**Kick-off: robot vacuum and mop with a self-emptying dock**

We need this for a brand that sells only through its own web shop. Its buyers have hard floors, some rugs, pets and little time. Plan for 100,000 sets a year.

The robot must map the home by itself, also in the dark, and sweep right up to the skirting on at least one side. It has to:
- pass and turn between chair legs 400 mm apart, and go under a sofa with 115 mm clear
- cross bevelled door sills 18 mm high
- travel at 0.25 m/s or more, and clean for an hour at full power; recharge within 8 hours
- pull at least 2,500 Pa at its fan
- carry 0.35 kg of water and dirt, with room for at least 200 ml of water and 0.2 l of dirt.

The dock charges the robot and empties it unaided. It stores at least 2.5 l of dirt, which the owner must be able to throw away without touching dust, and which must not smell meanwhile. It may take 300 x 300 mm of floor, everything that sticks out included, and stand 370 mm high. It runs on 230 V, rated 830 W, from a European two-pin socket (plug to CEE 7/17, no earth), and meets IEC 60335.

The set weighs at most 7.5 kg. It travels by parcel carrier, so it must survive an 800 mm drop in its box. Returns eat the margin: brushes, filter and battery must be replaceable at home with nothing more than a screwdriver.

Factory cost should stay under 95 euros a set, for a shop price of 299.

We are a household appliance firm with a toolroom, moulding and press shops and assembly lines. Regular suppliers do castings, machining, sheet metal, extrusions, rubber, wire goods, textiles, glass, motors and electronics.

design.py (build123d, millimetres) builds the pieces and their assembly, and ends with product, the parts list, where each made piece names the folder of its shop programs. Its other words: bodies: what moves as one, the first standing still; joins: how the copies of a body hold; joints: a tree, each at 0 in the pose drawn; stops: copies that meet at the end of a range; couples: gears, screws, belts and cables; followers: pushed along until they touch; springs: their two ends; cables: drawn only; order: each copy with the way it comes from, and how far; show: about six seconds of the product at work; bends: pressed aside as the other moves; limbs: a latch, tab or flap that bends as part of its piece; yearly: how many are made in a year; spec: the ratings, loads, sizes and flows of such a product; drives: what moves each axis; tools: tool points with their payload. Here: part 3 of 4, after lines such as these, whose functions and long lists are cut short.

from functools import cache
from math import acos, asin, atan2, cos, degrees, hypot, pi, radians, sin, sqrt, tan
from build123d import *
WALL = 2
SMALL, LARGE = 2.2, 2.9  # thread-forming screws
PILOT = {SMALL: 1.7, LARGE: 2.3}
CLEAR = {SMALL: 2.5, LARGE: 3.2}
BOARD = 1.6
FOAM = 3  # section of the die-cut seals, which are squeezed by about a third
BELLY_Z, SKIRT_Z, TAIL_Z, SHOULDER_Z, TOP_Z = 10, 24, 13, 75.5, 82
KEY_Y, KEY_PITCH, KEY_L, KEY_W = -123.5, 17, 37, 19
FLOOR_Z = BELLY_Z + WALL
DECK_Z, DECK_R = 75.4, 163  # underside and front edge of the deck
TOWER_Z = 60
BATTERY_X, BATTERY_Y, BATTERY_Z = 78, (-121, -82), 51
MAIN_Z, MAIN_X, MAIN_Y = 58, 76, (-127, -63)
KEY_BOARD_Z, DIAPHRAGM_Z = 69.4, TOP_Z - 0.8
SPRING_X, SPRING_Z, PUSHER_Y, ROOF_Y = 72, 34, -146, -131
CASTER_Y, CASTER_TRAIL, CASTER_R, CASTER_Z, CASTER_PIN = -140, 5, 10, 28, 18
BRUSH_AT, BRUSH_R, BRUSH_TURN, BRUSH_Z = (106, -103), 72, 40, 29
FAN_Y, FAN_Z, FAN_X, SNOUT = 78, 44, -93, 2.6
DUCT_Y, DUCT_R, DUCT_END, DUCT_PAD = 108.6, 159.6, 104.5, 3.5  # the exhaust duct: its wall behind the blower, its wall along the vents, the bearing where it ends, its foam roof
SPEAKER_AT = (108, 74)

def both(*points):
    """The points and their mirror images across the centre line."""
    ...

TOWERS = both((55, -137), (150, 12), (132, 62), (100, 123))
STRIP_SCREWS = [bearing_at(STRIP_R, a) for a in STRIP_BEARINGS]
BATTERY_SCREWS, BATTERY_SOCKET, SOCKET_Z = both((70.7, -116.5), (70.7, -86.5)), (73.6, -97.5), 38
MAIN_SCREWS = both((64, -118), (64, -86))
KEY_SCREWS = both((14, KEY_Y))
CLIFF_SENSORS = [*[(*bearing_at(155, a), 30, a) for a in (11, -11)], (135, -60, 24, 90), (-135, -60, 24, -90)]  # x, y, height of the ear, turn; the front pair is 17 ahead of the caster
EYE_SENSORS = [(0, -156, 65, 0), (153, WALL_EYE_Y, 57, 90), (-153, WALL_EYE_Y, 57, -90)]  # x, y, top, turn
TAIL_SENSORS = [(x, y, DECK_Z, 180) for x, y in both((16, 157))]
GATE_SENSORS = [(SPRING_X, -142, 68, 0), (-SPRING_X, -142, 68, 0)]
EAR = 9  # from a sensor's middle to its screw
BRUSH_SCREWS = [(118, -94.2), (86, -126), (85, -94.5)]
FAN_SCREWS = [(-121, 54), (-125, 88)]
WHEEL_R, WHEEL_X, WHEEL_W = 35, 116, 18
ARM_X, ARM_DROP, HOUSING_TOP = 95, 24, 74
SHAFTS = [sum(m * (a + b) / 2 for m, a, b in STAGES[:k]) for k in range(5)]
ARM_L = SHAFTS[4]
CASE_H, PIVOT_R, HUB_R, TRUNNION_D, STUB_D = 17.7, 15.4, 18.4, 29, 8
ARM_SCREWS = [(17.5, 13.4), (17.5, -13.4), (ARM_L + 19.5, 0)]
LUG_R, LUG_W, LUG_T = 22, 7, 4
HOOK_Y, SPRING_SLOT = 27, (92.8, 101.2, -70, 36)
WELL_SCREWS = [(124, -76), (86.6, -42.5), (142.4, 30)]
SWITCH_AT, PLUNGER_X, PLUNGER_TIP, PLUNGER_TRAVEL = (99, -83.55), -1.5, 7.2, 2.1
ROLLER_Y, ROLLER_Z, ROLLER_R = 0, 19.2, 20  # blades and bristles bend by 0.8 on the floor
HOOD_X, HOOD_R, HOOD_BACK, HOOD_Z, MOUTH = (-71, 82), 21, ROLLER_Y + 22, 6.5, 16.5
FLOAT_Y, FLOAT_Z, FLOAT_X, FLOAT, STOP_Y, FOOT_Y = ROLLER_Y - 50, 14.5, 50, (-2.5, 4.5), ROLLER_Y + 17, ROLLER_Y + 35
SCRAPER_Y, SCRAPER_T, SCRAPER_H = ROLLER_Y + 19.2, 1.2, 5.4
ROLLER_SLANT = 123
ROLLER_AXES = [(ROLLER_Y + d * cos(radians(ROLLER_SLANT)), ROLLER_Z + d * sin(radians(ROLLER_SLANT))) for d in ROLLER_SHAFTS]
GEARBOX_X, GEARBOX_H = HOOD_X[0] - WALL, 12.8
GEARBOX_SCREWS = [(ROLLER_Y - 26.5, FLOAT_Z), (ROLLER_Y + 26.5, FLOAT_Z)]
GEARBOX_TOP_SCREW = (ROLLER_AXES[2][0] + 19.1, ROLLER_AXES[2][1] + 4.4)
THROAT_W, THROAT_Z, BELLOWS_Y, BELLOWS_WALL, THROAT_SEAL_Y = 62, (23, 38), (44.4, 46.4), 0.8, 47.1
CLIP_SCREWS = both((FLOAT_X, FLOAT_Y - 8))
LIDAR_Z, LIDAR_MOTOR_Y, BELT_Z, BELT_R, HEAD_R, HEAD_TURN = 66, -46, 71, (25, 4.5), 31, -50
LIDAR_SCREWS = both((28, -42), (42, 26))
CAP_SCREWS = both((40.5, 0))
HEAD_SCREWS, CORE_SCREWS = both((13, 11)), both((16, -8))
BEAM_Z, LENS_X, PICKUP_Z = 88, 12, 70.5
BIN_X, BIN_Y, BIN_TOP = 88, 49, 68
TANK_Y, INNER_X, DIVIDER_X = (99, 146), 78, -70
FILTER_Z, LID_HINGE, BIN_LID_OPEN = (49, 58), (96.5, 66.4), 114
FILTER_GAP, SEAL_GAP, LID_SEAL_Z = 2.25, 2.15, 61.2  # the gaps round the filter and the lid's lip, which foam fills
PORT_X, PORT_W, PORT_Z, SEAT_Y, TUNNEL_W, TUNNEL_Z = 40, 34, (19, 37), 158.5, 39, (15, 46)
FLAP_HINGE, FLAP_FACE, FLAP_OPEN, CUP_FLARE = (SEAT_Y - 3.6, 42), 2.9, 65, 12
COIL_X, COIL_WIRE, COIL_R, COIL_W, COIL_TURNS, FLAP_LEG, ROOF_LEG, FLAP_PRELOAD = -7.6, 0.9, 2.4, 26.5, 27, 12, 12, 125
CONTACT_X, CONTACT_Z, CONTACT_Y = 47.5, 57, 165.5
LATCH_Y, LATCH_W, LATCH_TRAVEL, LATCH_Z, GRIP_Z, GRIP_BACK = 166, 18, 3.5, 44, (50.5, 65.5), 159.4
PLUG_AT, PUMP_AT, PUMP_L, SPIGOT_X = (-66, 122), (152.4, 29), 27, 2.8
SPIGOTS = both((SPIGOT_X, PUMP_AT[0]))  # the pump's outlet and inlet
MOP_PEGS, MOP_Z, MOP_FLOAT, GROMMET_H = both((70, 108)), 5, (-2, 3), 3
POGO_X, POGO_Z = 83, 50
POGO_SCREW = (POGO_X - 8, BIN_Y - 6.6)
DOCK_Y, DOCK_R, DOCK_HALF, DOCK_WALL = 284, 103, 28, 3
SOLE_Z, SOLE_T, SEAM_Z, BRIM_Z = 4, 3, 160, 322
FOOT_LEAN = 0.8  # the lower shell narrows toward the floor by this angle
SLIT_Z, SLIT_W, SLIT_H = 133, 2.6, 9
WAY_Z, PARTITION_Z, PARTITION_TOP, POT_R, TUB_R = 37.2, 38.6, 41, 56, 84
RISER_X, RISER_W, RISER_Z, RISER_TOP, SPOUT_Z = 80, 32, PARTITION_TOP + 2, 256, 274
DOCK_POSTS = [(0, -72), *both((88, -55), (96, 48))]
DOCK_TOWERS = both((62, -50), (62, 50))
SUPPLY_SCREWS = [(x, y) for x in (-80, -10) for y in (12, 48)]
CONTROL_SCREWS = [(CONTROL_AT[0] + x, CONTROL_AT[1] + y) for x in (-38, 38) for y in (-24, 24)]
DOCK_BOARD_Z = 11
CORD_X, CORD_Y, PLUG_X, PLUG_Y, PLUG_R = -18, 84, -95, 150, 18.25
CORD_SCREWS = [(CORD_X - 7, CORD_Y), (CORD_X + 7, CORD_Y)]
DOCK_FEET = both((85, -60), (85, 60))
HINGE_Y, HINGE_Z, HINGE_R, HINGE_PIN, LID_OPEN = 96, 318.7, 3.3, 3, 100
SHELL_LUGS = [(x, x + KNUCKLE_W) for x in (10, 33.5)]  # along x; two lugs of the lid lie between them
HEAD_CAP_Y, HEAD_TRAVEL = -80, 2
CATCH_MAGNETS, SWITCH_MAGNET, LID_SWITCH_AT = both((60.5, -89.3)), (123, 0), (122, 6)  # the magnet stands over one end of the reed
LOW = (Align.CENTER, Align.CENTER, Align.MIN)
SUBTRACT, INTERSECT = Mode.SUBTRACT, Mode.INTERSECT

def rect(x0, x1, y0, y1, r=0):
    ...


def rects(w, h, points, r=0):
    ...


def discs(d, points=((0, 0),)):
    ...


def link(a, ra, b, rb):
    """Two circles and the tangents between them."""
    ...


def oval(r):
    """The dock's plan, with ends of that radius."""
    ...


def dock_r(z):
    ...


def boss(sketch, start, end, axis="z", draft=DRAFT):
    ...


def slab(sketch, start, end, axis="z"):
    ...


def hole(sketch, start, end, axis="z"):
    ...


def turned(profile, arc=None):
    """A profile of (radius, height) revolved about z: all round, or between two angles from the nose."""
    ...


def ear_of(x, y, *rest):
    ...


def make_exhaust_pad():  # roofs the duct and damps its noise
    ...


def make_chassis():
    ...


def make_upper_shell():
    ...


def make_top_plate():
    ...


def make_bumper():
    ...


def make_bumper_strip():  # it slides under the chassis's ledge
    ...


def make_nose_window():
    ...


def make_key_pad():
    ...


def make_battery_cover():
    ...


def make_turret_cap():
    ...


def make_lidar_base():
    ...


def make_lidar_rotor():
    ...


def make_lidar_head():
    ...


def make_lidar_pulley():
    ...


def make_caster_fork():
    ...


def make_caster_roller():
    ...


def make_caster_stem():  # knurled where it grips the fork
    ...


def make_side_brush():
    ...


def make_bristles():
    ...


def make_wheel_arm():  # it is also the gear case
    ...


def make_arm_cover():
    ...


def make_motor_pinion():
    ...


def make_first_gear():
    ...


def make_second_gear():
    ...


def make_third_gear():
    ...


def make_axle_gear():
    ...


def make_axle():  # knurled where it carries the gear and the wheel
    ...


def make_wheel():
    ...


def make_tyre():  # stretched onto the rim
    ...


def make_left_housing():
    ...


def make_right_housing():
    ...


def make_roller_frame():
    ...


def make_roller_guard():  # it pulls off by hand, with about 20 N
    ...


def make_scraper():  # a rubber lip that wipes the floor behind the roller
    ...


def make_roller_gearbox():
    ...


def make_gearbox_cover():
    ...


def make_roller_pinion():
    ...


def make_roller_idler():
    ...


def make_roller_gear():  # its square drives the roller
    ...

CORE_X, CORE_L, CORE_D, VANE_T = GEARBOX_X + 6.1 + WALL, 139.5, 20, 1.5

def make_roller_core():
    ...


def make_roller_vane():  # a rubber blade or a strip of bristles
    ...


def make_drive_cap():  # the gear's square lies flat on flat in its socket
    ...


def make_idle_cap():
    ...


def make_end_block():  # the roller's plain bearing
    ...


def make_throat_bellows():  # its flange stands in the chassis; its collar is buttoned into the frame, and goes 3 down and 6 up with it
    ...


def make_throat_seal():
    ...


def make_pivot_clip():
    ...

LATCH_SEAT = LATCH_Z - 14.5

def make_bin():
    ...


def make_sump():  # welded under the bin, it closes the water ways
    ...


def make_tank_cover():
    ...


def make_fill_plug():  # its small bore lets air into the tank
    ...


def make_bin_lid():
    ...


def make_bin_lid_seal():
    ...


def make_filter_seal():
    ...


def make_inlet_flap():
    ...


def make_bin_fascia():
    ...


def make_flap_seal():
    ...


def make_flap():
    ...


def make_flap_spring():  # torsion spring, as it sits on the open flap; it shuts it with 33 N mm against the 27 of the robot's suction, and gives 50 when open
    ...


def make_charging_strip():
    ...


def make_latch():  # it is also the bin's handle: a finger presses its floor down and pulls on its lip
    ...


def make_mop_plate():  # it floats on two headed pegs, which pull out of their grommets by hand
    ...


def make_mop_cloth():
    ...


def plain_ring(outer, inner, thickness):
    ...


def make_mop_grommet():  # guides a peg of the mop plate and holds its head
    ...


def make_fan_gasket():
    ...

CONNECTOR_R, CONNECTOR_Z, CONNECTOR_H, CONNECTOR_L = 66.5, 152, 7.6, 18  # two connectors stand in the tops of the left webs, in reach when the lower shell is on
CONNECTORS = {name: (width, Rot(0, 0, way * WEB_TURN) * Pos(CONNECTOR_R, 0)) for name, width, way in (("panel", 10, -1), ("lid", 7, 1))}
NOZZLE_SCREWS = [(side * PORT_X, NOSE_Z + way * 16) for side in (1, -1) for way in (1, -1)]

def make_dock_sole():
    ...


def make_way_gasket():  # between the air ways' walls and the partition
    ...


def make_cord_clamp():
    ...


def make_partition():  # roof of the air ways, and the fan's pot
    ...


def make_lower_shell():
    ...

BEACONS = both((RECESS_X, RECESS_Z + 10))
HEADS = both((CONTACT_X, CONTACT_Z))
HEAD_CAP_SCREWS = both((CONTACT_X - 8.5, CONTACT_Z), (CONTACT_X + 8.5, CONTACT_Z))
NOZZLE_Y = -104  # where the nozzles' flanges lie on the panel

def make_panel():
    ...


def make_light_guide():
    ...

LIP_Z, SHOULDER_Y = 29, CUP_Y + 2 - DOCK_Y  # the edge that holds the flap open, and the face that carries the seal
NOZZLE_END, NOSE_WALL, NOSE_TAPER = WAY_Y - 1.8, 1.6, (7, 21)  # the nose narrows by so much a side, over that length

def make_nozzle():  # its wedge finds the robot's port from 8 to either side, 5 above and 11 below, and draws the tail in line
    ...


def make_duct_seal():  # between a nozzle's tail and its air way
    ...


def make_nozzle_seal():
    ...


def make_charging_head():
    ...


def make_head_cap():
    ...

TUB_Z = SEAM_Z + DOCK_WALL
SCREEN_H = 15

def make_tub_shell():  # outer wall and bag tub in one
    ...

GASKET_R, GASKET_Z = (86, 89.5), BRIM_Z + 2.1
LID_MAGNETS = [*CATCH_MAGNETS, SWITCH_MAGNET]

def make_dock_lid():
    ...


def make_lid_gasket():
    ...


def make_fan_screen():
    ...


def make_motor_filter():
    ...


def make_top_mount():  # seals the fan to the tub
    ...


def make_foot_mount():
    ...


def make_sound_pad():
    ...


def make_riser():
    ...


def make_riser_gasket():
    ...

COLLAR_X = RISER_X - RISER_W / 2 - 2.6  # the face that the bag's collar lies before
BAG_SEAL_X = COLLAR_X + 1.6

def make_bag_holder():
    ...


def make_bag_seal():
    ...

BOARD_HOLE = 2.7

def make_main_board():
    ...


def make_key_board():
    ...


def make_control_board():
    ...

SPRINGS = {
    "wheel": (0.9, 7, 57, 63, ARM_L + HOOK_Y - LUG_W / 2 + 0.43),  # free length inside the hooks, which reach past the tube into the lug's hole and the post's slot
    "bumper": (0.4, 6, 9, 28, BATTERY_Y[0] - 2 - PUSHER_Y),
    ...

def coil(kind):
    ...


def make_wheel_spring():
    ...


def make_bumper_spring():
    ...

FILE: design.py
def make_latch_spring():
    return coil("latch")


def make_mop_spring():
    return coil("mop")


def make_head_spring():
    return coil("head")


# Standard parts and bought units


@cache
def make_screw(d, length, pointed=True):
    head, high = (1.9 * d, 0.83 * d) if pointed else ({2: 4, 2.5: 5, 3: 5.6}[d], 0.81 * d)
    tip = [(0.1 * d, -length), (d / 2, 0.8 * d - length)] if pointed else [(0.38 * d, -length), (d / 2, 0.12 * d - length)]
    with BuildPart() as p:
        add(turned([(0, -length), *tip, (d / 2, 0), (head / 2, 0), (head / 2, 0.5 * high), (0.31 * head, high), (0, high)]))
        hole(rect(-0.4 * d, 0.4 * d, -0.1 * d, 0.1 * d) + rect(-0.1 * d, 0.1 * d, -0.4 * d, 0.4 * d), high, 0.45 * high)
    return p.part


@cache
def make_pin(d, length):
    with BuildPart() as p:
        Cylinder(d / 2, length, align=LOW)
        chamfer(p.edges().filter_by(GeomType.CIRCLE), d / 10)
    return p.part


@cache
def make_ring(bore, outer, length):
    with BuildPart() as p:
        add(plain_ring(outer, bore, length))
        chamfer(p.edges().filter_by(GeomType.CIRCLE), 0.25)
    return p.part


@cache
def make_motor(d, length, boss_d, boss_h, shaft, pitch, thread, encoder=0):
    """A brushed can motor; its front lies on z = 0 and its screws along y."""
    with BuildPart() as p:
        add(turned([(0, -length), (d / 2 - 0.5, -length), (d / 2 - 0.5, 3 - length), (d / 2, 3 - length), (d / 2, -0.8), (d / 2 - 0.8, 0), (boss_d / 2, 0), (boss_d / 2, boss_h), (0, boss_h)]))
        hole(discs(shaft + 0.04), boss_h, -5)
        hole(discs(thread, [(0, pitch / 2), (0, -pitch / 2)]), 0, -4)
        slab(discs(boss_d), -length, -length - 2.5)
        if encoder:  # Hall board, magnet disc and plug
            slab(discs(d - 1), -length - 1, -length - 2.5)
            slab(discs(13), -length - 2.5, -length - encoder)
            slab(rect(7.2, 11, -4, 4), -length - 2.5, -length - encoder)
        else:
            slab(rects(0.4, 2.6, both((d / 3, 0))), -length, -length - 3)
    return p.part


@cache
def make_shaft(d, length):
    with BuildPart() as p:
        slab(discs(d), -5, length)
    return p.part


BRUSH_MOTOR_AT = (-10, -8)


@cache
def make_brush_gearmotor():
    ears = [(x - BRUSH_AT[0], y - BRUSH_AT[1]) for x, y in BRUSH_SCREWS]
    with BuildPart() as p:
        slab(link((0, 0), 12, BRUSH_MOTOR_AT, 13), 0, 13)
        slab(Sketch() + [link((-3, -3), 7, at, 3.6) for at in ears], 0, WALL)
        slab(discs(24.4, [BRUSH_MOTOR_AT]), 13, 32)
        slab(discs(6, [BRUSH_MOTOR_AT]), 32, 33.5)
        slab(discs(12), 0, -6)
        hole(discs(7.1), -6, 6)
        hole(discs(CLEAR[LARGE], ears), 0, WALL)
    return p.part


@cache
def make_brush_output():
    with BuildPart() as p:
        slab(discs(7), 6, 21 - BRUSH_Z)
        slab(rect(-2.5, 2.5, -2.5, 2.5), 21 - BRUSH_Z, 11 - BRUSH_Z)
        hole(discs(PILOT[SMALL]), 11 - BRUSH_Z, 18 - BRUSH_Z)
    return p.part


@cache
def make_blower():
    """Its inlet faces +x and its outlet blows rearward, into the exhaust duct."""
    ears = [(x - FAN_X, y - FAN_Y) for x, y in FAN_SCREWS]
    with BuildPart() as p:
        slab(discs(58) + rect(0, 33, 12, 29), 0, -22, "x")
        slab(discs(36), -22, -27, "x")
        slab(discs(40), 0, SNOUT, "x")
        slab(Sketch() + [link(at, 3.8, (-11, at[1] / 2), 5) for at in ears], -1, 1)
        hole(discs(54) + rect(0, 34, 13.6, 27), -1.6, -20.4, "x")
        hole(discs(28), SNOUT, -2, "x")
        hole(discs(3.1), -20, -26, "x")
        hole(discs(CLEAR[LARGE], ears), -1, 1)
    return p.part


@cache
def make_impeller(d, width, shaft, length, armature=0):
    """Backward-curved wheel on its shaft; the vanes face +z."""
    with BuildPart() as p:
        slab(discs(d), 0, 1.2)
        slab(discs(shaft), -length, width / 2)
        if armature:
            slab(discs(armature), -24, -58)
            slab(discs(armature * 0.6), -58, -74)  # commutator
        with PolarLocations(0, 9):
            slab(link((d / 5, 0), 0.5, (d * 0.4, d * 0.26), 0.5), 1.2, width)
    return p.part


VACUUM_Z = SEAM_Z - 8  # top of the dock fan's can


@cache
def make_vacuum_motor():
    with BuildPart() as p:
        add(turned([(18, 3), (19.5, 3), (19.5, 0), (50, 0), (52, -2), (52, -30), (39, -34), (39, -88), (30, -96), (13, -96), (13, -106.6), (0, -106.6), (0, -100), (4.05, -100), (4.05, -92), (20.5, -92), (20.5, -36), (4.05, -36), (4.05, -26), (50, -26), (50, -1.5), (18, -1.5)]))
        with PolarLocations(44.5, 8):
            hole(rect(-3.5, 3.5, -7, 7), -25, -35)  # exhaust
        slab(rects(12, 14, both((43, 0))), -76, -88)  # brush holders, with the spade terminals
    return p.part


@cache
def make_battery():
    """Eight 18650 cells, two by two by two, in shrink sleeve with their protection board."""
    with BuildPart() as p:
        slab(rects(37.5, 37.6, [(0, 18.8)], 8), -67.5, 67.5, "x")
    return p.part


@cache
def make_cliff_sensor():
    with BuildPart() as p:
        slab(rect(-8, 8, -4, 4, 1), -7, 2)
        slab(link((0, EAR), 3, (0, 2), 3.5), 0, 2)
        hole(discs(5, both((4, 0))), -7, -5)
        hole(discs(CLEAR[SMALL], [(0, EAR)]), 0, 2)
    return p.part


@cache
def make_eye_sensor():
    with BuildPart() as p:
        slab(rect(-6, 6, -4, 4, 1), -12, 0)
        slab(link((0, EAR), 3, (0, 2), 3.5), -2, 0)
        slab(discs(4, [(0, -3.2), (0, -8.8)]), -4, -5, "y")
        hole(discs(CLEAR[SMALL], [(0, EAR)]), -2, 0)
    return p.part


TAIL_EAR = 2.4

@cache
def make_tail_sensor():
    with BuildPart() as p:
        slab(rect(-5, 5, -4, 4, 1), -4, 0)
        slab(link((0, EAR), 3, (0, 2), 3.5), -TAIL_EAR, 0)
        slab(discs(3, [(0, -2.4)]), -4, -5, "y")
        hole(discs(CLEAR[SMALL], [(0, EAR)]), -TAIL_EAR, 0)
    return p.part


@cache
def make_gate_sensor():
    with BuildPart() as p:
        slab(rect(-6.4, 6.4, -3.6, 5) - rect(-4, 4, -5, 1), -6, 0)
        slab(link((0, EAR), 3, (0, 4.6), 3.3), -2, 0)
        hole(discs(CLEAR[SMALL], [(0, EAR)]), -2, 0)
    return p.part


@cache
def make_switch():
    with BuildPart() as p:
        slab(rect(-6.4, 6.4, -1.5, 5, 0.4), 0, 5.8)
        hole(discs(2, both((3.25, 0))), 0, 5.8)
        hole(discs(1.7, [(PLUNGER_X, 2.9)]), 5, 1.5, "y")
    return p.part


@cache
def make_plunger():
    with BuildPart() as p:
        slab(discs(1.6, [(PLUNGER_X, 2.9)]), 3.8, PLUNGER_TIP, "y")
    return p.part


@cache
def make_speaker():
    with BuildPart() as p:
        add(turned([(12.5, 0), (14, 0), (14, 2), (8, 3), (8, 5), (0, 5), (0, 1.5), (12.5, 0.8)]))
    return p.part


@cache
def make_laser_core():
    with BuildPart() as p:
        slab(rect(-20, 20, -16, 4, 2), 76, 94)
        slab(discs(7, both((LENS_X, BEAM_Z))), -16, -25, "y")
        hole(discs(PILOT[SMALL], CORE_SCREWS), 76, 82)
    return p.part


@cache
def make_belt():
    big, small = BELT_R
    with BuildPart() as p:
        extrude(link((0, 0), big + 1, (0, LIDAR_MOTOR_Y), small + 1) - link((0, 0), big - 1, (0, LIDAR_MOTOR_Y), small - 1), 1, both=True)
        fillet(p.edges().filter_by(Plane.XY), 0.95)
    return p.part


@cache
def make_block(w, d, h, r=0.5):
    with BuildPart() as p:
        slab(rects(w, d, [(0, 0)], r), 0, h)
    return p.part


@cache
def make_bin_plug():
    ear = (POGO_SCREW[0] - POGO_X, POGO_SCREW[1] - BIN_Y + 4)
    with BuildPart() as p:
        slab(rects(6, 8, [(0, 0)], 0.5), 0, 16)
        slab(link(ear, 2.6, (-1, ear[1]), 1.3), 16 - WALL, 16)
        hole(discs(CLEAR[SMALL], [ear]), 16 - WALL, 16)
    return p.part


@cache
def make_battery_socket():
    with BuildPart() as p:
        slab(rects(7, 12, [(0, 0)]), 0, 18)
        slab(rects(7, 15, [(0, 0)]), BATTERY_Z - SOCKET_Z - 1.2, BATTERY_Z - SOCKET_Z)
    return p.part


@cache
def make_connector(width):
    """Both halves, mated along y; its flanges go either side of a wall."""
    with BuildPart() as p:
        slab(rects(width, CONNECTOR_L, [(0, 0)], 0.5), 0, CONNECTOR_H)
        slab(rects(width + 2.6, 1.2, [(0, 1.75), (0, -1.75)]), 0, CONNECTOR_H)
    return p.part


@cache
def make_filter():
    w, d, h = INNER_X - DIVIDER_X - 2 * FILTER_GAP, TANK_Y[0] - BIN_Y - WALL - 2 * FILTER_GAP, FILTER_Z[1] - FILTER_Z[0]
    with BuildPart() as p:
        slab(rects(w, d, [(0, 0)], 0.5), 0, h)
        hole(rects(2, d - 12, [(4 * k, 0) for k in range(-16, 17)]), h, 1)  # pleats
        slab(rect(1.2, 2.8, -12, 12), h, h + 6.5)  # pull tab
    return p.part


@cache
def make_pump():
    with BuildPart() as p:
        slab(discs(12), 0, PUMP_L)
        slab(discs(3.4, both((SPIGOT_X, 0))), 0, -6)  # outlet and inlet
    return p.part


@cache
def make_pump_hose():
    return plain_ring(5, 3, 14)


@cache
def make_led(d):
    with BuildPart() as p:
        Cylinder(d / 2, 1.72 * d, align=LOW)
        fillet(p.edges().sort_by(Axis.Z)[-1], d / 2 - 0.15)
        Cylinder(d / 2 + 0.4, 1, align=LOW)
        slab(rect(-1.5, 1.5, -0.25, 0.25), 0, -4)
    return p.part


@cache
def make_foot():
    with BuildPart() as p:
        boss(discs(12), 0, SOLE_T - SOLE_Z, draft=15)
    return p.part


@cache
def make_power_supply():
    (x0, y0), (x1, y1) = SUPPLY_SCREWS[0], SUPPLY_SCREWS[-1]
    with BuildPart() as p:
        slab(rect(x0 - 4, x1 + 4, y0 - 4, y1 + 4) - discs(BOARD_HOLE, SUPPLY_SCREWS), 0, BOARD)
        slab(rect(x0 + 26, x0 + 48, y0 + 7, y1 - 7), BOARD, 20)  # transformer
        slab(discs(13, [(x0 + 16, y0 + 12)]) + discs(8, [(x1 - 12, y0 + 10), (x1 - 12, y1 - 10)]), BOARD, 19)
        slab(rects(5, 10, [(x0, (y0 + y1) / 2), (x1, (y0 + y1) / 2)]), BOARD, 10)  # sockets
    return p.part


@cache
def make_bag():
    face, z0, z1 = COLLAR_X - 3.4, TUB_Z + SCREEN_H, BRIM_Z - 16
    with BuildPart() as p:
        plan = oval(TUB_R - 3) & rect(-130, face - 3.4, -100, 100)
        slab(plan, z0, z1)
        fillet(p.edges().filter_by(Plane.XY), 8)
        add(offset(p.part, -0.6, mode=Mode.PRIVATE), mode=SUBTRACT)
        slab(discs(36, [(0, SPOUT_Z)]), face - 3.8, face + 0.6, "x")
        slab(rect(-27, 27, RISER_TOP - 10, SPOUT_Z + 30, 3), face + 0.5, COLLAR_X - 0.4, "x")  # card collar
        hole(discs(28, [(0, SPOUT_Z)]), face - 6, COLLAR_X, "x")
    return p.part


@cache
def make_mains_plug():
    """CEE 7/17: a round face of 36.5, and pins of 4.8 that stand 19 apart."""
    with BuildPart() as p:
        add(turned([(0, -38), (4, -38), (5.5, -20), (13, -17, 3), (15, 0), (PLUG_R, 0), (PLUG_R, 18, 1), (0, 18)]))
        slab(discs(4.8, both((9.5, 0))), 18, 37)
    return p.part

# Sockets on the boards: x, y and turn

MAIN_SOCKETS = {
    "right wheel": (-62, -68, 0), "roller": (-50, -68, 0), "blower": (-38.8, -68, 0), "lidar": (-26, -68, 0), "lidar motor": (-15, -68, 0), "speaker": (12, -68, 0), "battery": (27, -78.5, 180), "bin": (44, -68, 0), "left wheel": (62, -68, 0),
    "brush": (72, -80, 90), "left drop": (72, -91, 90), "left cliff": (72, -101, 90), "left wall": (72, -111, 90),
    "right drop": (-72, -91, -90), "right cliff": (-72, -101, -90), "right wall": (-72, -111, -90),
    "keys": (31, -122, 0), "left front cliff": (43, -122, 0), "left bump": (54, -122, 0), "nose": (-31, -122, 0), "right front cliff": (-43, -122, 0), "right bump": (-54, -122, 0),
    "left tail": (43, -113, 0), "right tail": (-43, -113, 0),
}
KEY_SOCKET = (13.5, KEY_Y + 9.5, 90)
CONTROL_SOCKETS = {
    "mains": (12, 67, 0), "fan": (12, 55, 0), "supply in": (12, 29.5, 0),
    "supply out": (53, 26.5, 0), "heads": (65, 26.5, 0), "lights": (78, 47, 90), "lid": (78, 59, 90),
}

# Places

SIDES = (1, -1)  # left, right
ORIGIN, DOCK = Location(), Pos(0, DOCK_Y)
ARMS = [Plane((side * ARM_X, -ARM_L, WHEEL_R), x_dir=(0, 1, 0), z_dir=(side, 0, 0)).location for side in SIDES]
AXLES = [arm * Pos(ARM_L, 0) for arm in ARMS]
GEARBOX = [Plane((GEARBOX_X, *at), x_dir=(0, cos(radians(ROLLER_SLANT)), sin(radians(ROLLER_SLANT))), z_dir=(-1, 0, 0)).location for at in ROLLER_AXES]
REVERSED = Rot(0, 0, 180)  # the roller's gears drive toward the roller
ROLLER = Plane((CORE_X, ROLLER_Y, ROLLER_Z), x_dir=GEARBOX[0].x_axis.direction, z_dir=(1, 0, 0)).location
VANES = [ROLLER * Rot(0, 0, 90 * k) * Plane((0, -VANE_T / 2, 0), x_dir=(0, 0, 1), z_dir=(0, 1, 0)).location for k in range(4)]
HEAD = Rot(0, 0, HEAD_TURN)
BRUSH = Pos(*BRUSH_AT) * Rot(0, 0, BRUSH_TURN)
FLAPS = [Pos(side * PORT_X, *FLAP_HINGE) for side in SIDES]
SWITCHES = [Pos(*SWITCH_AT, FLOOR_Z), Pos(-SWITCH_AT[0], SWITCH_AT[1], FLOOR_Z + 5.8) * Rot(0, 180, 0)]
LAMP = DOCK * Pos(0, DOCK_WALL - dock_r(SLIT_Z), SLIT_Z) * Rot(FOOT_LEAN, 0, 0)


def downward(points, z, frame=ORIGIN):
    return [frame * Pos(x, y, z) for x, y in points]


def upward(points, z, frame=ORIGIN):
    return [frame * Pos(x, y, z) * Rot(180, 0, 0) for x, y in points]


def facing(at, way, frame=ORIGIN):
    """A place whose z points that way."""
    return frame * Plane(at, x_dir=(0, 1, 0) if way[0] else (1, 0, 0), z_dir=way).location


LEFT, RIGHT, AHEAD, ASTERN, UP, DOWN = (1, 0, 0), (-1, 0, 0), (0, -1, 0), (0, 1, 0), (0, 0, 1), (0, 0, -1)

if __name__ == "__main__":
    assembly = Compound(children=[
        DOCK * make_dock_sole(),  # Dock sole-1
        *[at * make_foot() for at in downward(DOCK_FEET, SOLE_Z - SOLE_T, DOCK)],  # Dock foot
        DOCK * Pos(0, 0, DOCK_BOARD_Z) * make_power_supply(),  # Power supply-1
        DOCK * Pos(0, 0, DOCK_BOARD_Z) * make_control_board(),  # Control board-1
        *[at * make_screw(SMALL, 6.5) for at in downward(SUPPLY_SCREWS + CONTROL_SCREWS, DOCK_BOARD_Z + BOARD, DOCK)],  # Dock board screw
        DOCK * Pos(CORD_X, CORD_Y, SOLE_Z + 5) * make_cord_clamp(),  # Cord clamp-1
        *[at * make_screw(SMALL, 6.5) for at in downward(CORD_SCREWS, SOLE_Z + 5 + WALL, DOCK)],  # Cord screw
        facing((PLUG_X, PLUG_Y, PLUG_R), RIGHT, DOCK) * make_mains_plug(),  # Mains plug-1
        DOCK * make_partition(),  # Partition-1
        DOCK * Pos(0, 0, PARTITION_Z - 2) * make_way_gasket(),  # Way gasket-1
        DOCK * CONNECTORS["panel"][1] * Pos(0, 0, CONNECTOR_Z) * make_connector(CONNECTORS["panel"][0]),  # Panel connector-1
        DOCK * CONNECTORS["lid"][1] * Pos(0, 0, CONNECTOR_Z) * make_connector(CONNECTORS["lid"][0]),  # Lid connector-1
        *[at * make_screw(LARGE, 9.5) for at in downward(DOCK_POSTS, PARTITION_TOP, DOCK)],  # Partition screw
        DOCK * Pos(0, 0, PARTITION_TOP) * make_foot_mount(),  # Foot mount-1
        DOCK * Pos(0, 0, VACUUM_Z) * make_vacuum_motor(),  # Dock fan motor-1
        DOCK * Pos(0, 0, VACUUM_Z - 15) * make_impeller(94, 12, 8, 84, 40),  # Dock fan rotor-1
        DOCK * Pos(0, 0, VACUUM_Z) * make_top_mount(),  # Top mount-1
        *[facing((x, 0, PARTITION_TOP), LEFT, DOCK) * make_sound_pad() for x in (103, -113)],  # Sound pad
        DOCK * Pos(RISER_X, 0, PARTITION_TOP) * make_riser_gasket(),  # Riser gasket-1
        DOCK * Pos(RISER_X, 0, RISER_Z) * make_riser(),  # Riser-1
        DOCK * make_lower_shell(),  # Lower shell-1
        DOCK * make_panel(),  # Panel-1
        LAMP * make_light_guide(),  # Light guide-1
        facing((0, 7.5, 0), AHEAD, LAMP) * make_led(3),  # Status lamp-1
        *[facing((x, -83, z), AHEAD, DOCK) * make_led(5) for x, z in BEACONS],  # Beacon
        *[facing((x, HEAD_CAP_Y - 16 + HEAD_TRAVEL, z), ASTERN, DOCK) * make_charging_head() for x, z in HEADS],  # Charging head
        *[facing((x, HEAD_CAP_Y, z), AHEAD, DOCK) * make_head_spring() for x, z in HEADS],  # Head spring
        *[facing((x, HEAD_CAP_Y, z), ASTERN, DOCK) * make_head_cap() for x, z in HEADS],  # Head cap
        *[facing((x, HEAD_CAP_Y + WALL, z), ASTERN, DOCK) * make_screw(SMALL, 9.5) for x, z in HEAD_CAP_SCREWS],  # Head cap screw
        *[DOCK * Pos(side * PORT_X, 0) * make_nozzle() for side in SIDES],  # Nozzle
        *[facing((side * PORT_X, SHOULDER_Y, 0), AHEAD, DOCK) * make_nozzle_seal() for side in SIDES],  # Nozzle seal
        *[facing((side * PORT_X, NOZZLE_END + FOAM, 0), AHEAD, DOCK) * make_duct_seal() for side in SIDES],  # Duct seal
        *[facing((x, NOZZLE_Y - WALL, z), AHEAD, DOCK) * make_screw(SMALL, 6.5) for x, z in NOZZLE_SCREWS],  # Nozzle screw
        DOCK * make_tub_shell(),  # Tub shell-1
        DOCK * Pos(*LID_SWITCH_AT, BRIM_Z - DOCK_WALL - 4) * make_block(5, 16, 4),  # Lid switch-1
        *[at * make_pin(6, 3) for at in downward(CATCH_MAGNETS, BRIM_Z - 3, DOCK)],  # Shell magnet
        *[at * make_screw(LARGE, 9.5) for at in downward(DOCK_TOWERS, TUB_Z, DOCK)],  # Tub screw
        DOCK * Pos(0, 0, TUB_Z) * make_motor_filter(),  # Motor filter-1
        DOCK * Pos(0, 0, TUB_Z) * make_fan_screen(),  # Fan screen-1
        DOCK * make_bag_holder(),  # Bag holder-1
        facing((BAG_SEAL_X, 0, SPOUT_Z), RIGHT, DOCK) * make_bag_seal(),  # Bag seal-1
        DOCK * make_bag(),  # Dust bag-1
        DOCK * make_dock_lid(),  # Dock lid-1
        DOCK * Pos(0, 0, GASKET_Z - FOAM) * make_lid_gasket(),  # Lid gasket-1
        *[at * make_pin(6, 3) for at in downward(LID_MAGNETS, BRIM_Z + 0.1, DOCK)],  # Lid magnet
        *[facing((side * SHELL_LUGS[0][0], HINGE_Y, HINGE_Z), (side, 0, 0), DOCK) * make_pin(HINGE_PIN, 28) for side in SIDES],  # Hinge pin
        ORIGIN * make_chassis(),  # Chassis-1
        *[Pos(x, y, z) * Rot(0, 0, turn) * make_cliff_sensor() for x, y, z, turn in CLIFF_SENSORS],  # Cliff sensor
        *[Pos(*ear_of(*s), s[2] + WALL) * make_screw(SMALL, 6.5) for s in CLIFF_SENSORS],  # Cliff screw
        *[at * make_switch() for at in SWITCHES],  # Drop switch
        *[at * make_plunger() for at in SWITCHES],  # Drop plunger
        Pos(*SPEAKER_AT, FLOOR_Z) * make_speaker(),  # Loudspeaker-1
        Pos(FAN_X, FAN_Y, FAN_Z) * make_blower(),  # Blower-1
        facing((FAN_X - 18, FAN_Y, FAN_Z), LEFT) * make_impeller(48, 14, 3, 7),  # Blower wheel-1
        facing((FAN_X + SNOUT, FAN_Y, FAN_Z), LEFT) * make_fan_gasket(),  # Fan gasket-1
        *[at * make_screw(LARGE, 9.5) for at in downward(FAN_SCREWS, FAN_Z + 1)],  # Blower screw
        Pos(*BRUSH_AT, BRUSH_Z) * make_brush_gearmotor(),  # Brush gearmotor-1
        BRUSH * Pos(0, 0, BRUSH_Z) * make_brush_output(),  # Brush shaft-1
        *[at * make_screw(LARGE, 9.5) for at in downward(BRUSH_SCREWS, BRUSH_Z + WALL)],  # Gearmotor screw
        BRUSH * make_side_brush(),  # Side brush-1
        *[BRUSH * Rot(0, 0, 120 * k) * make_bristles() for k in range(3)],  # Bristle tuft
        upward([BRUSH_AT], 9)[0] * make_screw(SMALL, 6.5),  # Brush screw-1
        Pos(0, CASTER_Y) * make_caster_fork(),  # Caster fork-1
        facing((0, CASTER_Y + CASTER_TRAIL, CASTER_R), LEFT) * make_caster_roller(),  # Caster roller-1
        facing((-CASTER_PIN / 2, CASTER_Y + CASTER_TRAIL, CASTER_R), LEFT) * make_pin(2, CASTER_PIN),  # Caster pin-1
        Pos(0, CASTER_Y, CASTER_Z - 6.8) * make_caster_stem(),  # Caster stem-1
        *[arm * make_wheel_arm() for arm in ARMS],  # Wheel arm
        *[arm * make_arm_cover() for arm in ARMS],  # Arm cover
        *[at * make_screw(SMALL, 9.5) for arm in ARMS for at in downward(ARM_SCREWS, CASE_H + WALL, arm)],  # Arm screw
        *[arm * make_motor(24.4, 30.8, 6.4, 1.7, 2, 17, 3, 7) for arm in ARMS],  # Wheel motor
        *[arm * make_shaft(2, 7.6) for arm in ARMS],  # Wheel motor shaft
        *[at * make_screw(3, 5, False) for arm in ARMS for at in downward([(0, 8.5), (0, -8.5)], WALL, arm)],  # Wheel motor screw
        *[arm * make_motor_pinion() for arm in ARMS],  # Motor pinion
        *[arm * Pos(x, 0, 0.9) * make_pin(2, 18) for arm in ARMS for x in SHAFTS[1:3]],  # Gear pin
        *[arm * Pos(SHAFTS[3], 0, 0.9) * make_pin(3, 18) for arm in ARMS],  # Third gear pin
        *[arm * Pos(SHAFTS[1], 0) * make_first_gear() for arm in ARMS],  # First gear
        *[arm * Pos(SHAFTS[2], 0) * make_second_gear() for arm in ARMS],  # Second gear
        *[arm * Pos(SHAFTS[3], 0) * make_third_gear() for arm in ARMS],  # Third gear
        *[axle * make_axle_gear() for axle in AXLES],  # Axle gear
        *[axle * make_axle() for axle in AXLES],  # Axle
        *[axle * Pos(0, 0, 1.2) * make_ring(5, 9, 5) for axle in AXLES],  # Inner bush
        *[axle * Pos(0, 0, CASE_H) * make_ring(5, 9, 8) for axle in AXLES],  # Outer bush
        *[axle * make_wheel() for axle in AXLES],  # Wheel
        *[axle * make_tyre() for axle in AXLES],  # Tyre
        *[facing((side * (ARM_X + LUG_T / 2), HOOK_Y - SPRINGS["wheel"][4], WHEEL_R + LUG_R), ASTERN) * make_wheel_spring() for side in SIDES],  # Wheel spring
        ORIGIN * make_left_housing(),  # Left housing-1
        ORIGIN * make_right_housing(),  # Right housing-1
        *[at * make_screw(LARGE, 9.5) for at in downward(both(*WELL_SCREWS), WHEEL_R + WALL)],  # Housing screw
        ORIGIN * make_roller_frame(),  # Roller frame-1
        ORIGIN * make_roller_guard(),  # Roller guard-1
        facing((0, SCRAPER_Y + SCRAPER_T / 2, 0), AHEAD) * make_scraper(),  # Scraper-1
        ORIGIN * make_throat_bellows(),  # Throat bellows-1
        facing((0, THROAT_SEAL_Y + FOAM, 0), AHEAD) * make_throat_seal(),  # Throat seal-1
        ORIGIN * make_roller_gearbox(),  # Roller gearbox-1
        ORIGIN * make_gearbox_cover(),  # Gearbox cover-1
        *[facing((GEARBOX_X - GEARBOX_H - 1.6, *at), RIGHT) * make_screw(SMALL, 19) for at in GEARBOX_SCREWS],  # Gearbox screw
        facing((GEARBOX_X - GEARBOX_H - 1.6, *GEARBOX_TOP_SCREW), RIGHT) * make_screw(SMALL, 9.5),  # Gearbox cover screw-1
        GEARBOX[2] * make_motor(27.7, 37.8, 10, 2, 2.3, 16, 2.5),  # Roller motor-1
        GEARBOX[2] * make_shaft(2.3, 12),  # Roller motor shaft-1
        *[at * make_screw(2.5, 5, False) for at in downward([(0, 8), (0, -8)], WALL, GEARBOX[2])],  # Roller motor screw
        GEARBOX[2] * REVERSED * make_roller_pinion(),  # Roller pinion-1
        GEARBOX[1] * make_pin(3, 14),  # Idler pin-1
        GEARBOX[1] * REVERSED * make_roller_idler(),  # Roller idler-1
        GEARBOX[0] * REVERSED * make_roller_gear(),  # Roller gear-1
        GEARBOX[0] * Pos(0, 0, -5.4) * make_ring(8, 12, 8),  # Roller bush-1
        ROLLER * make_drive_cap(),  # Drive cap-1
        ROLLER * make_roller_core(),  # Roller core-1
        ROLLER * Pos(0, 0, CORE_L) * Rot(180, 0, 0) * make_idle_cap(),  # Idle cap-1
        ROLLER * Pos(0, 0, CORE_L - 4.6) * make_pin(4, 10),  # Roller pin-1
        *[at * make_roller_vane() for at in VANES[::2]],  # Roller blade
        *[at * make_roller_vane() for at in VANES[1::2]],  # Bristle strip
        facing((HOOD_X[1], ROLLER_Y, ROLLER_Z), LEFT) * make_end_block(),  # End block-1
        *[Pos(side * FLOAT_X, FLOAT_Y) * make_pivot_clip() for side in SIDES],  # Pivot clip
        *[at * make_screw(SMALL, 6.5) for at in downward(CLIP_SCREWS, 22)],  # Clip screw
        Pos(0, sum(BATTERY_Y) / 2, FLOOR_Z + 1.4) * make_battery(),  # Battery-1
        Pos(*BATTERY_SOCKET, SOCKET_Z) * make_battery_socket(),  # Battery socket-1
        ORIGIN * make_battery_cover(),  # Battery cover-1
        *[at * make_screw(SMALL, 9.5) for at in upward(BATTERY_SCREWS, BELLY_Z)],  # Battery screw
        Pos(0, 0, MAIN_Z) * make_main_board(),  # Main board-1
        *[at * make_screw(SMALL, 6.5) for at in downward(MAIN_SCREWS, MAIN_Z + BOARD)],  # Main board screw
        Pos(POGO_X, BIN_Y - 4, POGO_Z - 8) * make_bin_plug(),  # Bin plug-1
        Pos(*POGO_SCREW, POGO_Z + 8) * make_screw(SMALL, 6.5),  # Plug screw-1
        *[facing((side * SPRING_X, PUSHER_Y, SPRING_Z), ASTERN) * make_bumper_spring() for side in SIDES],  # Bumper spring
        ORIGIN * make_upper_shell(),  # Upper shell-1
        Pos(0, 0, DECK_Z - DUCT_PAD) * make_exhaust_pad(),  # Exhaust pad-1
        *[at * make_screw(LARGE, 13) for at in upward(TOWERS, TOWER_Z - WALL)],  # Shell screw
        *[Pos(x, y, z) * Rot(0, 0, turn) * make_eye_sensor() for x, y, z, turn in EYE_SENSORS],  # Infrared sensor
        *[Pos(x, y, z) * make_gate_sensor() for x, y, z, _ in GATE_SENSORS],  # Bump sensor
        *[upward([ear_of(*s)], s[2] - WALL)[0] * make_screw(SMALL, 6.5) for s in EYE_SENSORS + GATE_SENSORS],  # Sensor screw
        *[Pos(x, y, z) * Rot(0, 0, turn) * make_tail_sensor() for x, y, z, turn in TAIL_SENSORS],  # Tail sensor
        *[at * make_screw(SMALL, 6.5) for at in upward([ear_of(*s) for s in TAIL_SENSORS], DECK_Z - TAIL_EAR)],  # Tail screw
        Pos(0, 0, KEY_BOARD_Z) * make_key_board(),  # Key board-1
        *[at * make_screw(SMALL, 6.5) for at in upward(KEY_SCREWS, KEY_BOARD_Z)],  # Key board screw
        ORIGIN * make_key_pad(),  # Key pad-1
        ORIGIN * make_top_plate(),  # Top plate-1
        ORIGIN * make_bumper(),  # Bumper-1
        ORIGIN * make_nose_window(),  # Nose window-1
        ORIGIN * make_bumper_strip(),  # Bumper strip-1
        *[at * make_screw(SMALL, 6.5) for at in upward(STRIP_SCREWS, SKIRT_Z)],  # Strip screw
        ORIGIN * make_lidar_base(),  # Lidar base-1
        *[at * make_screw(SMALL, 6.5) for at in upward(LIDAR_SCREWS, LIDAR_Z)],  # Lidar screw
        ORIGIN * make_turret_cap(),  # Turret cap-1
        *[at * make_screw(SMALL, 6.5) for at in upward(CAP_SCREWS, LIDAR_Z)],  # Cap screw
        Pos(0, 0, LIDAR_Z + WALL - 7) * make_ring(24.2, 32, 7),  # Lidar bearing outer-1
        Pos(0, 0, LIDAR_Z + WALL - 7) * make_ring(20, 23.8, 7),  # Lidar bearing inner-1
        Pos(0, 0, LIDAR_Z + WALL - 10) * make_pin(10, 12),  # Lidar link-1
        HEAD * make_lidar_rotor(),  # Lidar rotor-1
        HEAD * Pos(0, 0, PICKUP_Z) * make_ring(3, 16.2, 2),  # Lidar pickup-1
        HEAD * make_laser_core(),  # Laser core-1
        *[at * make_screw(SMALL, 6.5) for at in upward(CORE_SCREWS, 74, HEAD)],  # Laser screw
        HEAD * make_lidar_head(),  # Lidar head-1
        *[at * make_screw(SMALL, 9.5) for at in upward(HEAD_SCREWS, 74, HEAD)],  # Lidar head screw
        Pos(0, LIDAR_MOTOR_Y, LIDAR_Z) * Rot(0, 0, 90) * make_motor(24.4, 12.3, 6, 1.2, 2, 17, 2),  # Lidar motor-1
        Pos(0, LIDAR_MOTOR_Y, LIDAR_Z) * make_shaft(2, 8),  # Lidar motor shaft-1
        *[at * make_screw(2, 4, False) for at in downward(both((8.5, LIDAR_MOTOR_Y)), LIDAR_Z + WALL)],  # Lidar motor screw
        Pos(0, LIDAR_MOTOR_Y) * make_lidar_pulley(),  # Lidar pulley-1
        Pos(0, 0, BELT_Z) * make_belt(),  # Lidar belt-1
        ORIGIN * make_bin(),  # Bin-1
        ORIGIN * make_sump(),  # Sump-1
        ORIGIN * make_tank_cover(),  # Tank cover-1
        Pos(*PLUG_AT, BIN_TOP) * make_fill_plug(),  # Fill plug-1
        ORIGIN * make_bin_lid(),  # Bin lid-1
        Pos(0, 0, LID_SEAL_Z) * make_bin_lid_seal(),  # Bin lid seal-1
        Pos((INNER_X + DIVIDER_X) / 2, (TANK_Y[0] + BIN_Y + WALL) / 2, FILTER_Z[0]) * make_filter(),  # Filter-1
        Pos(0, 0, FILTER_Z[0] + 3) * make_filter_seal(),  # Filter seal-1
        ORIGIN * make_inlet_flap(),  # Inlet flap-1
        Pos(POGO_X, BIN_Y + 1, POGO_Z - 8) * make_block(6, 2, 16),  # Bin socket-1
        Pos(0, *PUMP_AT) * make_pump(),  # Pump-1
        *[at * make_pump_hose() for at in downward(SPIGOTS, FLOOR_Z + WALL + 0.5)],  # Pump hose
        *[at * Rot(-FLAP_OPEN, 0, 0) * make_flap() for at in FLAPS],  # Flap
        *[at * Pos(COIL_X, 0, 0) * make_flap_spring() for at in FLAPS],  # Flap spring
        ORIGIN * make_latch(),  # Latch-1
        Pos(0, LATCH_Y - 3.6, LATCH_SEAT) * make_latch_spring(),  # Latch spring-1
        ORIGIN * make_bin_fascia(),  # Bin fascia-1
        *[facing((side * PORT_X, SEAT_Y, 0), AHEAD) * make_flap_seal() for side in SIDES],  # Flap seal
        *[Pos(side * CONTACT_X, CONTACT_Y, CONTACT_Z) * Rot(0, 90, 0) * make_charging_strip() for side in SIDES],  # Charging strip

        *[at * make_mop_grommet() for at in downward(MOP_PEGS, FLOOR_Z)],  # Mop grommet
        ORIGIN * make_mop_plate(),  # Mop plate-1
        *[at * make_mop_spring() for at in downward(MOP_PEGS, MOP_Z)],  # Mop spring
        ORIGIN * make_mop_cloth(),  # Mop cloth-1
    ])


# Product

WHITE, BLACK, GREY, NATURAL = "#f4f4f2 plastic", "#141414 plastic", "#8e9092 plastic", "#e9e6dc plastic"
POM = "acetal (POM)"
MADE = {
    "Dock sole": ("ABS V0", WHITE), "Cord clamp": ("PA6", NATURAL), "Partition": ("ABS V0", GREY), "Foot mount": ("silicone", "black rubber"), "Top mount": ("silicone", "black rubber"),
    "Sound pad": ("felt", "#c9c9c6 felt"), "Riser": ("ABS V0", GREY), "Lower shell": ("ABS V0", WHITE), "Panel": ("ABS V0", BLACK), "Light guide": ("PC", "#7c8084 plastic"),
    "Charging head": ("brass C260", "nickel"), "Head spring": ("stainless steel 304", "stainless steel"), "Head cap": ("ABS V0", BLACK),
    "Nozzle": ("ABS", BLACK), "Nozzle seal": ("foam", "black foam"), "Duct seal": ("foam", "black foam"), "Way gasket": ("foam", "black foam"), "Riser gasket": ("foam", "black foam"), "Bag seal": ("foam", "black foam"),
    "Tub shell": ("ABS V0", WHITE), "Motor filter": ("foam", "black foam"), "Fan screen": ("ABS", GREY), "Bag holder": ("ABS", GREY), "Dock lid": ("ABS", WHITE), "Lid gasket": ("foam", "grey foam"),
    "Control board": ("FR4", "green"), "Main board": ("FR4", "green"), "Key board": ("FR4", "green"),
    "Chassis": ("ABS", WHITE), "Fan gasket": ("foam", "black foam"), "Side brush": ("TPE", WHITE), "Caster fork": ("PA6", WHITE), "Caster roller": (POM, WHITE), "Caster stem": ("cold-heading steel C10C", "zinc steel"),
    "Exhaust pad": ("foam", "grey foam"), "Flap seal": ("foam", "black foam"), "Throat seal": ("foam", "black foam"), "Filter seal": ("foam", "black foam"), "Bin lid seal": ("foam", "black foam"),
    "Wheel arm": ("ABS", BLACK), "Arm cover": ("ABS", BLACK), "Motor pinion": (POM, NATURAL), "First gear": ("PA6", NATURAL), "Second gear": (POM, NATURAL), "Third gear": ("PA6", NATURAL), "Axle gear": (POM, NATURAL),
    "Axle": ("cold-heading steel C10C", "zinc steel"), "Wheel": ("ABS", BLACK), "Tyre": ("TPE", "black rubber"), "Wheel spring": ("spring steel", "steel"), "Left housing": ("ABS", WHITE), "Right housing": ("ABS", WHITE),
    "Roller frame": ("ABS", GREY), "Roller guard": ("ABS", GREY), "Throat bellows": ("rubber", "black rubber"), "Roller gearbox": ("ABS", BLACK), "Gearbox cover": ("ABS", BLACK),
    "Roller pinion": (POM, NATURAL), "Roller idler": ("PA6", NATURAL), "Roller gear": (POM, NATURAL), "Drive cap": ("ABS", "#f0621e plastic"), "Roller core": ("ABS", "#f0621e plastic"), "Idle cap": ("ABS", "#f0621e plastic"),
    "Roller blade": ("rubber", "grey rubber"), "Scraper": ("rubber", "grey rubber"), "End block": (POM, NATURAL), "Pivot clip": (POM, NATURAL), "Battery cover": ("ABS", WHITE), "Bumper spring": ("spring steel", "steel"),
    "Upper shell": ("ABS", WHITE), "Key pad": ("silicone", GREY), "Top plate": ("ABS", WHITE), "Bumper": ("ABS", WHITE), "Nose window": ("PC", BLACK), "Bumper strip": ("ABS", WHITE),
    "Lidar base": ("ABS", BLACK), "Turret cap": ("PC-ABS", WHITE), "Lidar rotor": ("ABS", BLACK), "Lidar head": ("ABS", "#ff6a1e plastic"), "Lidar pulley": (POM, NATURAL),
    "Bin": ("ABS", "clear"), "Sump": ("ABS", "clear"), "Tank cover": ("ABS", "clear"), "Fill plug": ("silicone", "grey rubber"), "Bin lid": ("ABS", "clear"), "Inlet flap": ("silicone", "grey rubber"), "Flap": ("ABS", GREY),
    "Flap spring": ("stainless spring steel 301", "stainless steel"), "Latch": (POM, GREY), "Latch spring": ("stainless steel 304", "stainless steel"), "Bin fascia": ("ABS", WHITE),
    "Charging strip": ("phosphor bronze", "nickel"), "Mop grommet": ("rubber", "black rubber"), "Mop plate": ("ABS", GREY), "Mop spring": ("stainless steel 304", "stainless steel"), "Mop cloth": ("felt", "#b9bcc0 felt"),
}
SCREWS = {
    "TAPPING 2.2x6.5": ["Dock board screw", "Cord screw", "Cliff screw", "Brush screw", "Laser screw", "Clip screw", "Main board screw", "Sensor screw", "Key board screw", "Strip screw", "Lidar screw", "Cap screw",
                        "Nozzle screw", "Plug screw", "Tail screw"],
    "TAPPING 2.2x9.5": ["Head cap screw", "Arm screw", "Gearbox cover screw", "Battery screw", "Lidar head screw"], "TAPPING 2.2x19": ["Gearbox screw"],
    "TAPPING 2.9x9.5": ["Partition screw", "Tub screw", "Blower screw", "Gearmotor screw", "Housing screw"], "TAPPING 2.9x13": ["Shell screw"],
    "ISO7045 M3x5": ["Wheel motor screw"], "ISO7045 M2.5x5": ["Roller motor screw"], "ISO7045 M2x4": ["Lidar motor screw"],  # these three have a locking patch
    "ISO2338 2x18": ["Caster pin", "Gear pin"], "ISO2338 3x28": ["Hinge pin"], "ISO2338 3x18": ["Third gear pin"], "ISO2338 3x14": ["Idler pin"], "ISO2338 4x10": ["Roller pin"],
    "BEARING 6804": ["Lidar bearing outer", "Lidar bearing inner"], "MAGNET 6x3": ["Lid magnet", "Shell magnet"], "LED 3": ["Status lamp"],
}


def unit(name, material, finish, grams, **more):
    return {"bought": name, "material": material, "finish": finish, "grams": grams, **more}


def motor_threads(pitch, d, lead):
    return [{"male": False, "d": d, "pitch": lead, "from": [0, y, 0], "to": [0, y, -4]} for y in (pitch / 2, -pitch / 2)]


WHEEL_MOTOR = "brushed DC motor 370, 12 V, 6000 rpm, stall 0.022 N m at 1.3 A, with knurled shaft and Hall encoder"
ROLLER_MOTOR = "brushed DC motor RS-385, 12 V 10 W, 9500 rpm, stall 0.05 N m at 4.3 A, with knurled shaft"
LIDAR_MOTOR = "brushed DC motor RF-300, 5 V 0.3 W, 4000 rpm, with knurled shaft"
BRUSH_MOTOR = "side brush gear motor 12 V 2 W, 40 to 1, 180 rpm, 0.03 N m"
BLOWER = "brushless blower motor 14.4 V 35 W, 3000 Pa, 26000 rpm, with driver and speed signal"
VACUUM = "vacuum motor 230 V 800 W, 30000 rpm, double insulated, with thermal cut-out and spade terminals"
MICROSWITCH = "subminiature microswitch 12.8 x 6.5 x 5.8, 1 A, long-stroke plunger that switches at 0.6 of 2.1, with leads"
BOUGHT = {
    "Dock foot": unit("self-adhesive rubber foot 12 x 1", "rubber", "grey rubber", 0.2),
    "Power supply": unit("open frame power supply 230 V to 20 V, 1.5 A, 30 W", "epoxy board", "green", 70),
    "Mains plug": unit("European mains plug CEE 7/17, 1.5 m flat cord 2 x 0.75 mm2", "pvc", WHITE, 70),
    "Dock fan motor": unit(VACUUM, "steel", "zinc steel", 640), "Dock fan rotor": unit(VACUUM, "steel", "aluminium", 260),
    "Beacon": unit("infrared LED 5 mm, 940 nm, with built-in resistor for 5 V, 12 mA", "plastic", BLACK, 0.3),
    "Lid switch": unit("reed switch in a case, 10 W, with leads", "plastic", BLACK, 1),
    "Panel connector": unit("keyed panel-mount connector pair, 6 ways, 3 A", "plastic", NATURAL, 2),
    "Lid connector": unit("keyed panel-mount connector pair, 2 ways, 3 A", "plastic", NATURAL, 1),
    "Dust bag": unit("nonwoven dust bag 3 l with activated carbon layer and card collar", "fabric", "white fabric", 36),
    "Cliff sensor": unit("infrared reflective sensor module 3.3 V, with lead", "plastic", BLACK, 2),
    "Infrared sensor": unit("infrared emitter and receiver module 3.3 V, with lead", "plastic", "#c8c8c8 plastic", 2),
    "Tail sensor": unit("infrared beacon receiver module 3.3 V, 38 kHz, with lead", "plastic", BLACK, 1),
    "Bump sensor": unit("slotted photo interrupter 3.3 V, 8 mm gap, with lead", "plastic", BLACK, 1),
    "Drop switch": unit(MICROSWITCH, "pbt", BLACK, 0.6), "Drop plunger": unit(MICROSWITCH, "pbt", "red plastic", 0.01),
    "Loudspeaker": unit("mylar voice speaker 28 mm, 8 ohm 0.5 W, with leads", "steel", "zinc steel", 6),
    "Blower": unit(BLOWER, "pbt", BLACK, 145), "Blower wheel": unit(BLOWER, "pbt", GREY, 35),
    "Brush gearmotor": unit(BRUSH_MOTOR, "plastic", GREY, 52), "Brush shaft": unit(BRUSH_MOTOR, "acetal", NATURAL, 2),
    "Bristle tuft": unit("nylon bristle tuft 4 x 1 x 40", "nylon", WHITE, 0.1, flexible=True),
    "Bristle strip": unit("nylon strip brush 1.5 x 11.6 x 139.5", "nylon", BLACK, 1.5, flexible=True),
    "Wheel motor": unit(WHEEL_MOTOR, "steel", "zinc steel", 58, threads=motor_threads(17, 3, 0.5)), "Wheel motor shaft": unit(WHEEL_MOTOR, "steel", "steel", 0.3),
    "Roller motor": unit(ROLLER_MOTOR, "steel", "zinc steel", 75, threads=motor_threads(16, 2.5, 0.45)), "Roller motor shaft": unit(ROLLER_MOTOR, "steel", "steel", 0.5),
    "Lidar motor": unit(LIDAR_MOTOR, "steel", "zinc steel", 21, threads=motor_threads(17, 2, 0.4)), "Lidar motor shaft": unit(LIDAR_MOTOR, "steel", "steel", 0.3),
    "Inner bush": unit("sintered bronze bush 5 x 9 x 5", "sintered bronze", "bronze", 1.5), "Outer bush": unit("sintered bronze bush 5 x 9 x 8", "sintered bronze", "bronze", 2.3),
    "Roller bush": unit("sintered bronze bush 8 x 12 x 8", "sintered bronze", "bronze", 3.3),
    "Battery": unit("lithium-ion battery pack 4S2P 18650, 14.4 V 5200 mAh, with protection board and thermistor", "cells in sleeve", "#2f62b8 plastic", 420),
    "Battery socket": unit("keyed panel-mount connector, 3 ways, 8 A", "plastic", NATURAL, 1),
    "Bin plug": unit("spring pin connector, 4 ways, 2 A", "plastic", BLACK, 1.5), "Bin socket": unit("contact pad connector, 4 ways, 2 A", "plastic", BLACK, 1),
    "Lidar link": unit("inductive power transmitter 5 V 2 W, with optical data receiver and angle sensor", "plastic", BLACK, 6),
    "Lidar pickup": unit("inductive power receiver 5 V 1 W, with optical data sender", "plastic", BLACK, 1.5),
    "Laser core": unit("laser triangulation rangefinder module, class 1, 8 m", "plastic", BLACK, 28),
    "Lidar belt": unit("round drive belt 2 mm, endless, 185 long", "EPDM rubber", "black rubber", 0.7, flexible=True),
    "Filter": unit("pleated HEPA filter with mesh and pull tab, 143.5 x 43.5 x 9", "paper", "white paper", 14),
    "Pump": unit("micro diaphragm water pump 5 V 0.5 W with one-way valve, 240 ml/h", "plastic", GREY, 12),
    "Pump hose": unit("silicone hose 3 x 5, 14 long", "silicone", "clear", 0.2),
}
pieces = {name: {"folder": name.lower().replace(" ", "_"), "material": material, "finish": finish} for name, (material, finish) in MADE.items()}
pieces |= {name: {"bought": size} for size, names in SCREWS.items() for name in names} | BOUGHT
pieces["Flap spring"]["flexible"] = True


def copies(name, *numbers):
    """Copies of a piece: all up to one number, or from a first to a last."""
    first, last = numbers if len(numbers) == 2 else (1, *numbers)
    return [f"{name}-{k}" for k in range(first, last + 1)]


def one(*names, k=1):
    return [f"{name}-{k}" for name in names]


def hinge(name, on, moves, at, axis, **more):
    return {"name": name, "type": "hinge", "on": on, "moves": moves, "at": list(at), "axis": list(axis), **more}


def slide(name, on, moves, at, axis, span, **more):
    return {"name": name, "type": "slide", "on": on, "moves": moves, "at": list(at), "axis": list(axis), "range": span, **more}


def put(names, way=None, travel=30, **more):
    return {"put": [names] if isinstance(names, str) else names, **({"from": list(way), "travel": travel} if way else {}), **more}


def group(name, *steps):
    return {"group": name, "steps": list(steps)}


AWAY = 320
bodies = {
    "dock": [],
    "robot": one("Chassis", "Loudspeaker", "Blower", "Fan gasket", "Brush gearmotor", "Left housing", "Right housing", "Battery", "Battery socket", "Battery cover", "Main board", "Bin plug", "Upper shell", "Key board", "Key pad", "Top plate",
                 "Lidar base", "Turret cap", "Lidar bearing outer", "Lidar link", "Lidar motor", "Lidar belt", "Plug screw", "Exhaust pad", "Throat bellows", "Throat seal")
    + [c for name, n in {"Cliff sensor": 4, "Cliff screw": 4, "Drop switch": 2, "Blower screw": 2, "Gearmotor screw": 3, "Wheel spring": 2, "Housing screw": 6, "Pivot clip": 2, "Clip screw": 2, "Battery screw": 4, "Main board screw": 4,
                         "Bumper spring": 2, "Shell screw": 8, "Infrared sensor": 3, "Bump sensor": 2, "Sensor screw": 5, "Tail sensor": 2, "Tail screw": 2, "Key board screw": 2, "Lidar screw": 4, "Cap screw": 2, "Lidar motor screw": 2}.items() for c in copies(name, n)],
    "bumper": one("Bumper", "Nose window", "Bumper strip") + copies("Strip screw", 4),
    "caster": one("Caster fork", "Caster pin", "Caster stem"), "caster roller": one("Caster roller"),
    "side brush": one("Side brush", "Brush shaft", "Brush screw") + copies("Bristle tuft", 3),
    "blower wheel": one("Blower wheel"),
    "roller frame": one("Roller frame", "Roller guard", "Scraper", "Roller gearbox", "Gearbox cover", "Gearbox cover screw", "Roller motor", "Idler pin", "Roller bush", "End block")
    + copies("Gearbox screw", 2) + copies("Roller motor screw", 2),
    "roller": one("Roller gear", "Drive cap", "Roller core", "Idle cap", "Roller pin") + copies("Roller blade", 2) + copies("Bristle strip", 2),
    "roller idler": one("Roller idler"), "roller rotor": one("Roller motor shaft", "Roller pinion"),
    "lidar head": one("Lidar bearing inner", "Lidar rotor", "Lidar pickup", "Laser core", "Lidar head") + copies("Lidar head screw", 2) + copies("Laser screw", 2), "lidar rotor": one("Lidar motor shaft", "Lidar pulley"),
    "bin": one("Bin", "Sump", "Tank cover", "Fill plug", "Filter", "Filter seal", "Inlet flap", "Bin socket", "Pump", "Latch spring", "Bin fascia")
    + [c for name in ("Flap spring", "Flap seal", "Charging strip", "Pump hose", "Mop grommet") for c in copies(name, 2)],
    "mop": one("Mop plate", "Mop cloth") + copies("Mop spring", 2),
    "bin lid": one("Bin lid", "Bin lid seal"), "latch": one("Latch"),
    "dock lid": one("Dock lid", "Lid gasket") + copies("Lid magnet", 3), "dock fan": one("Dock fan rotor"),
}
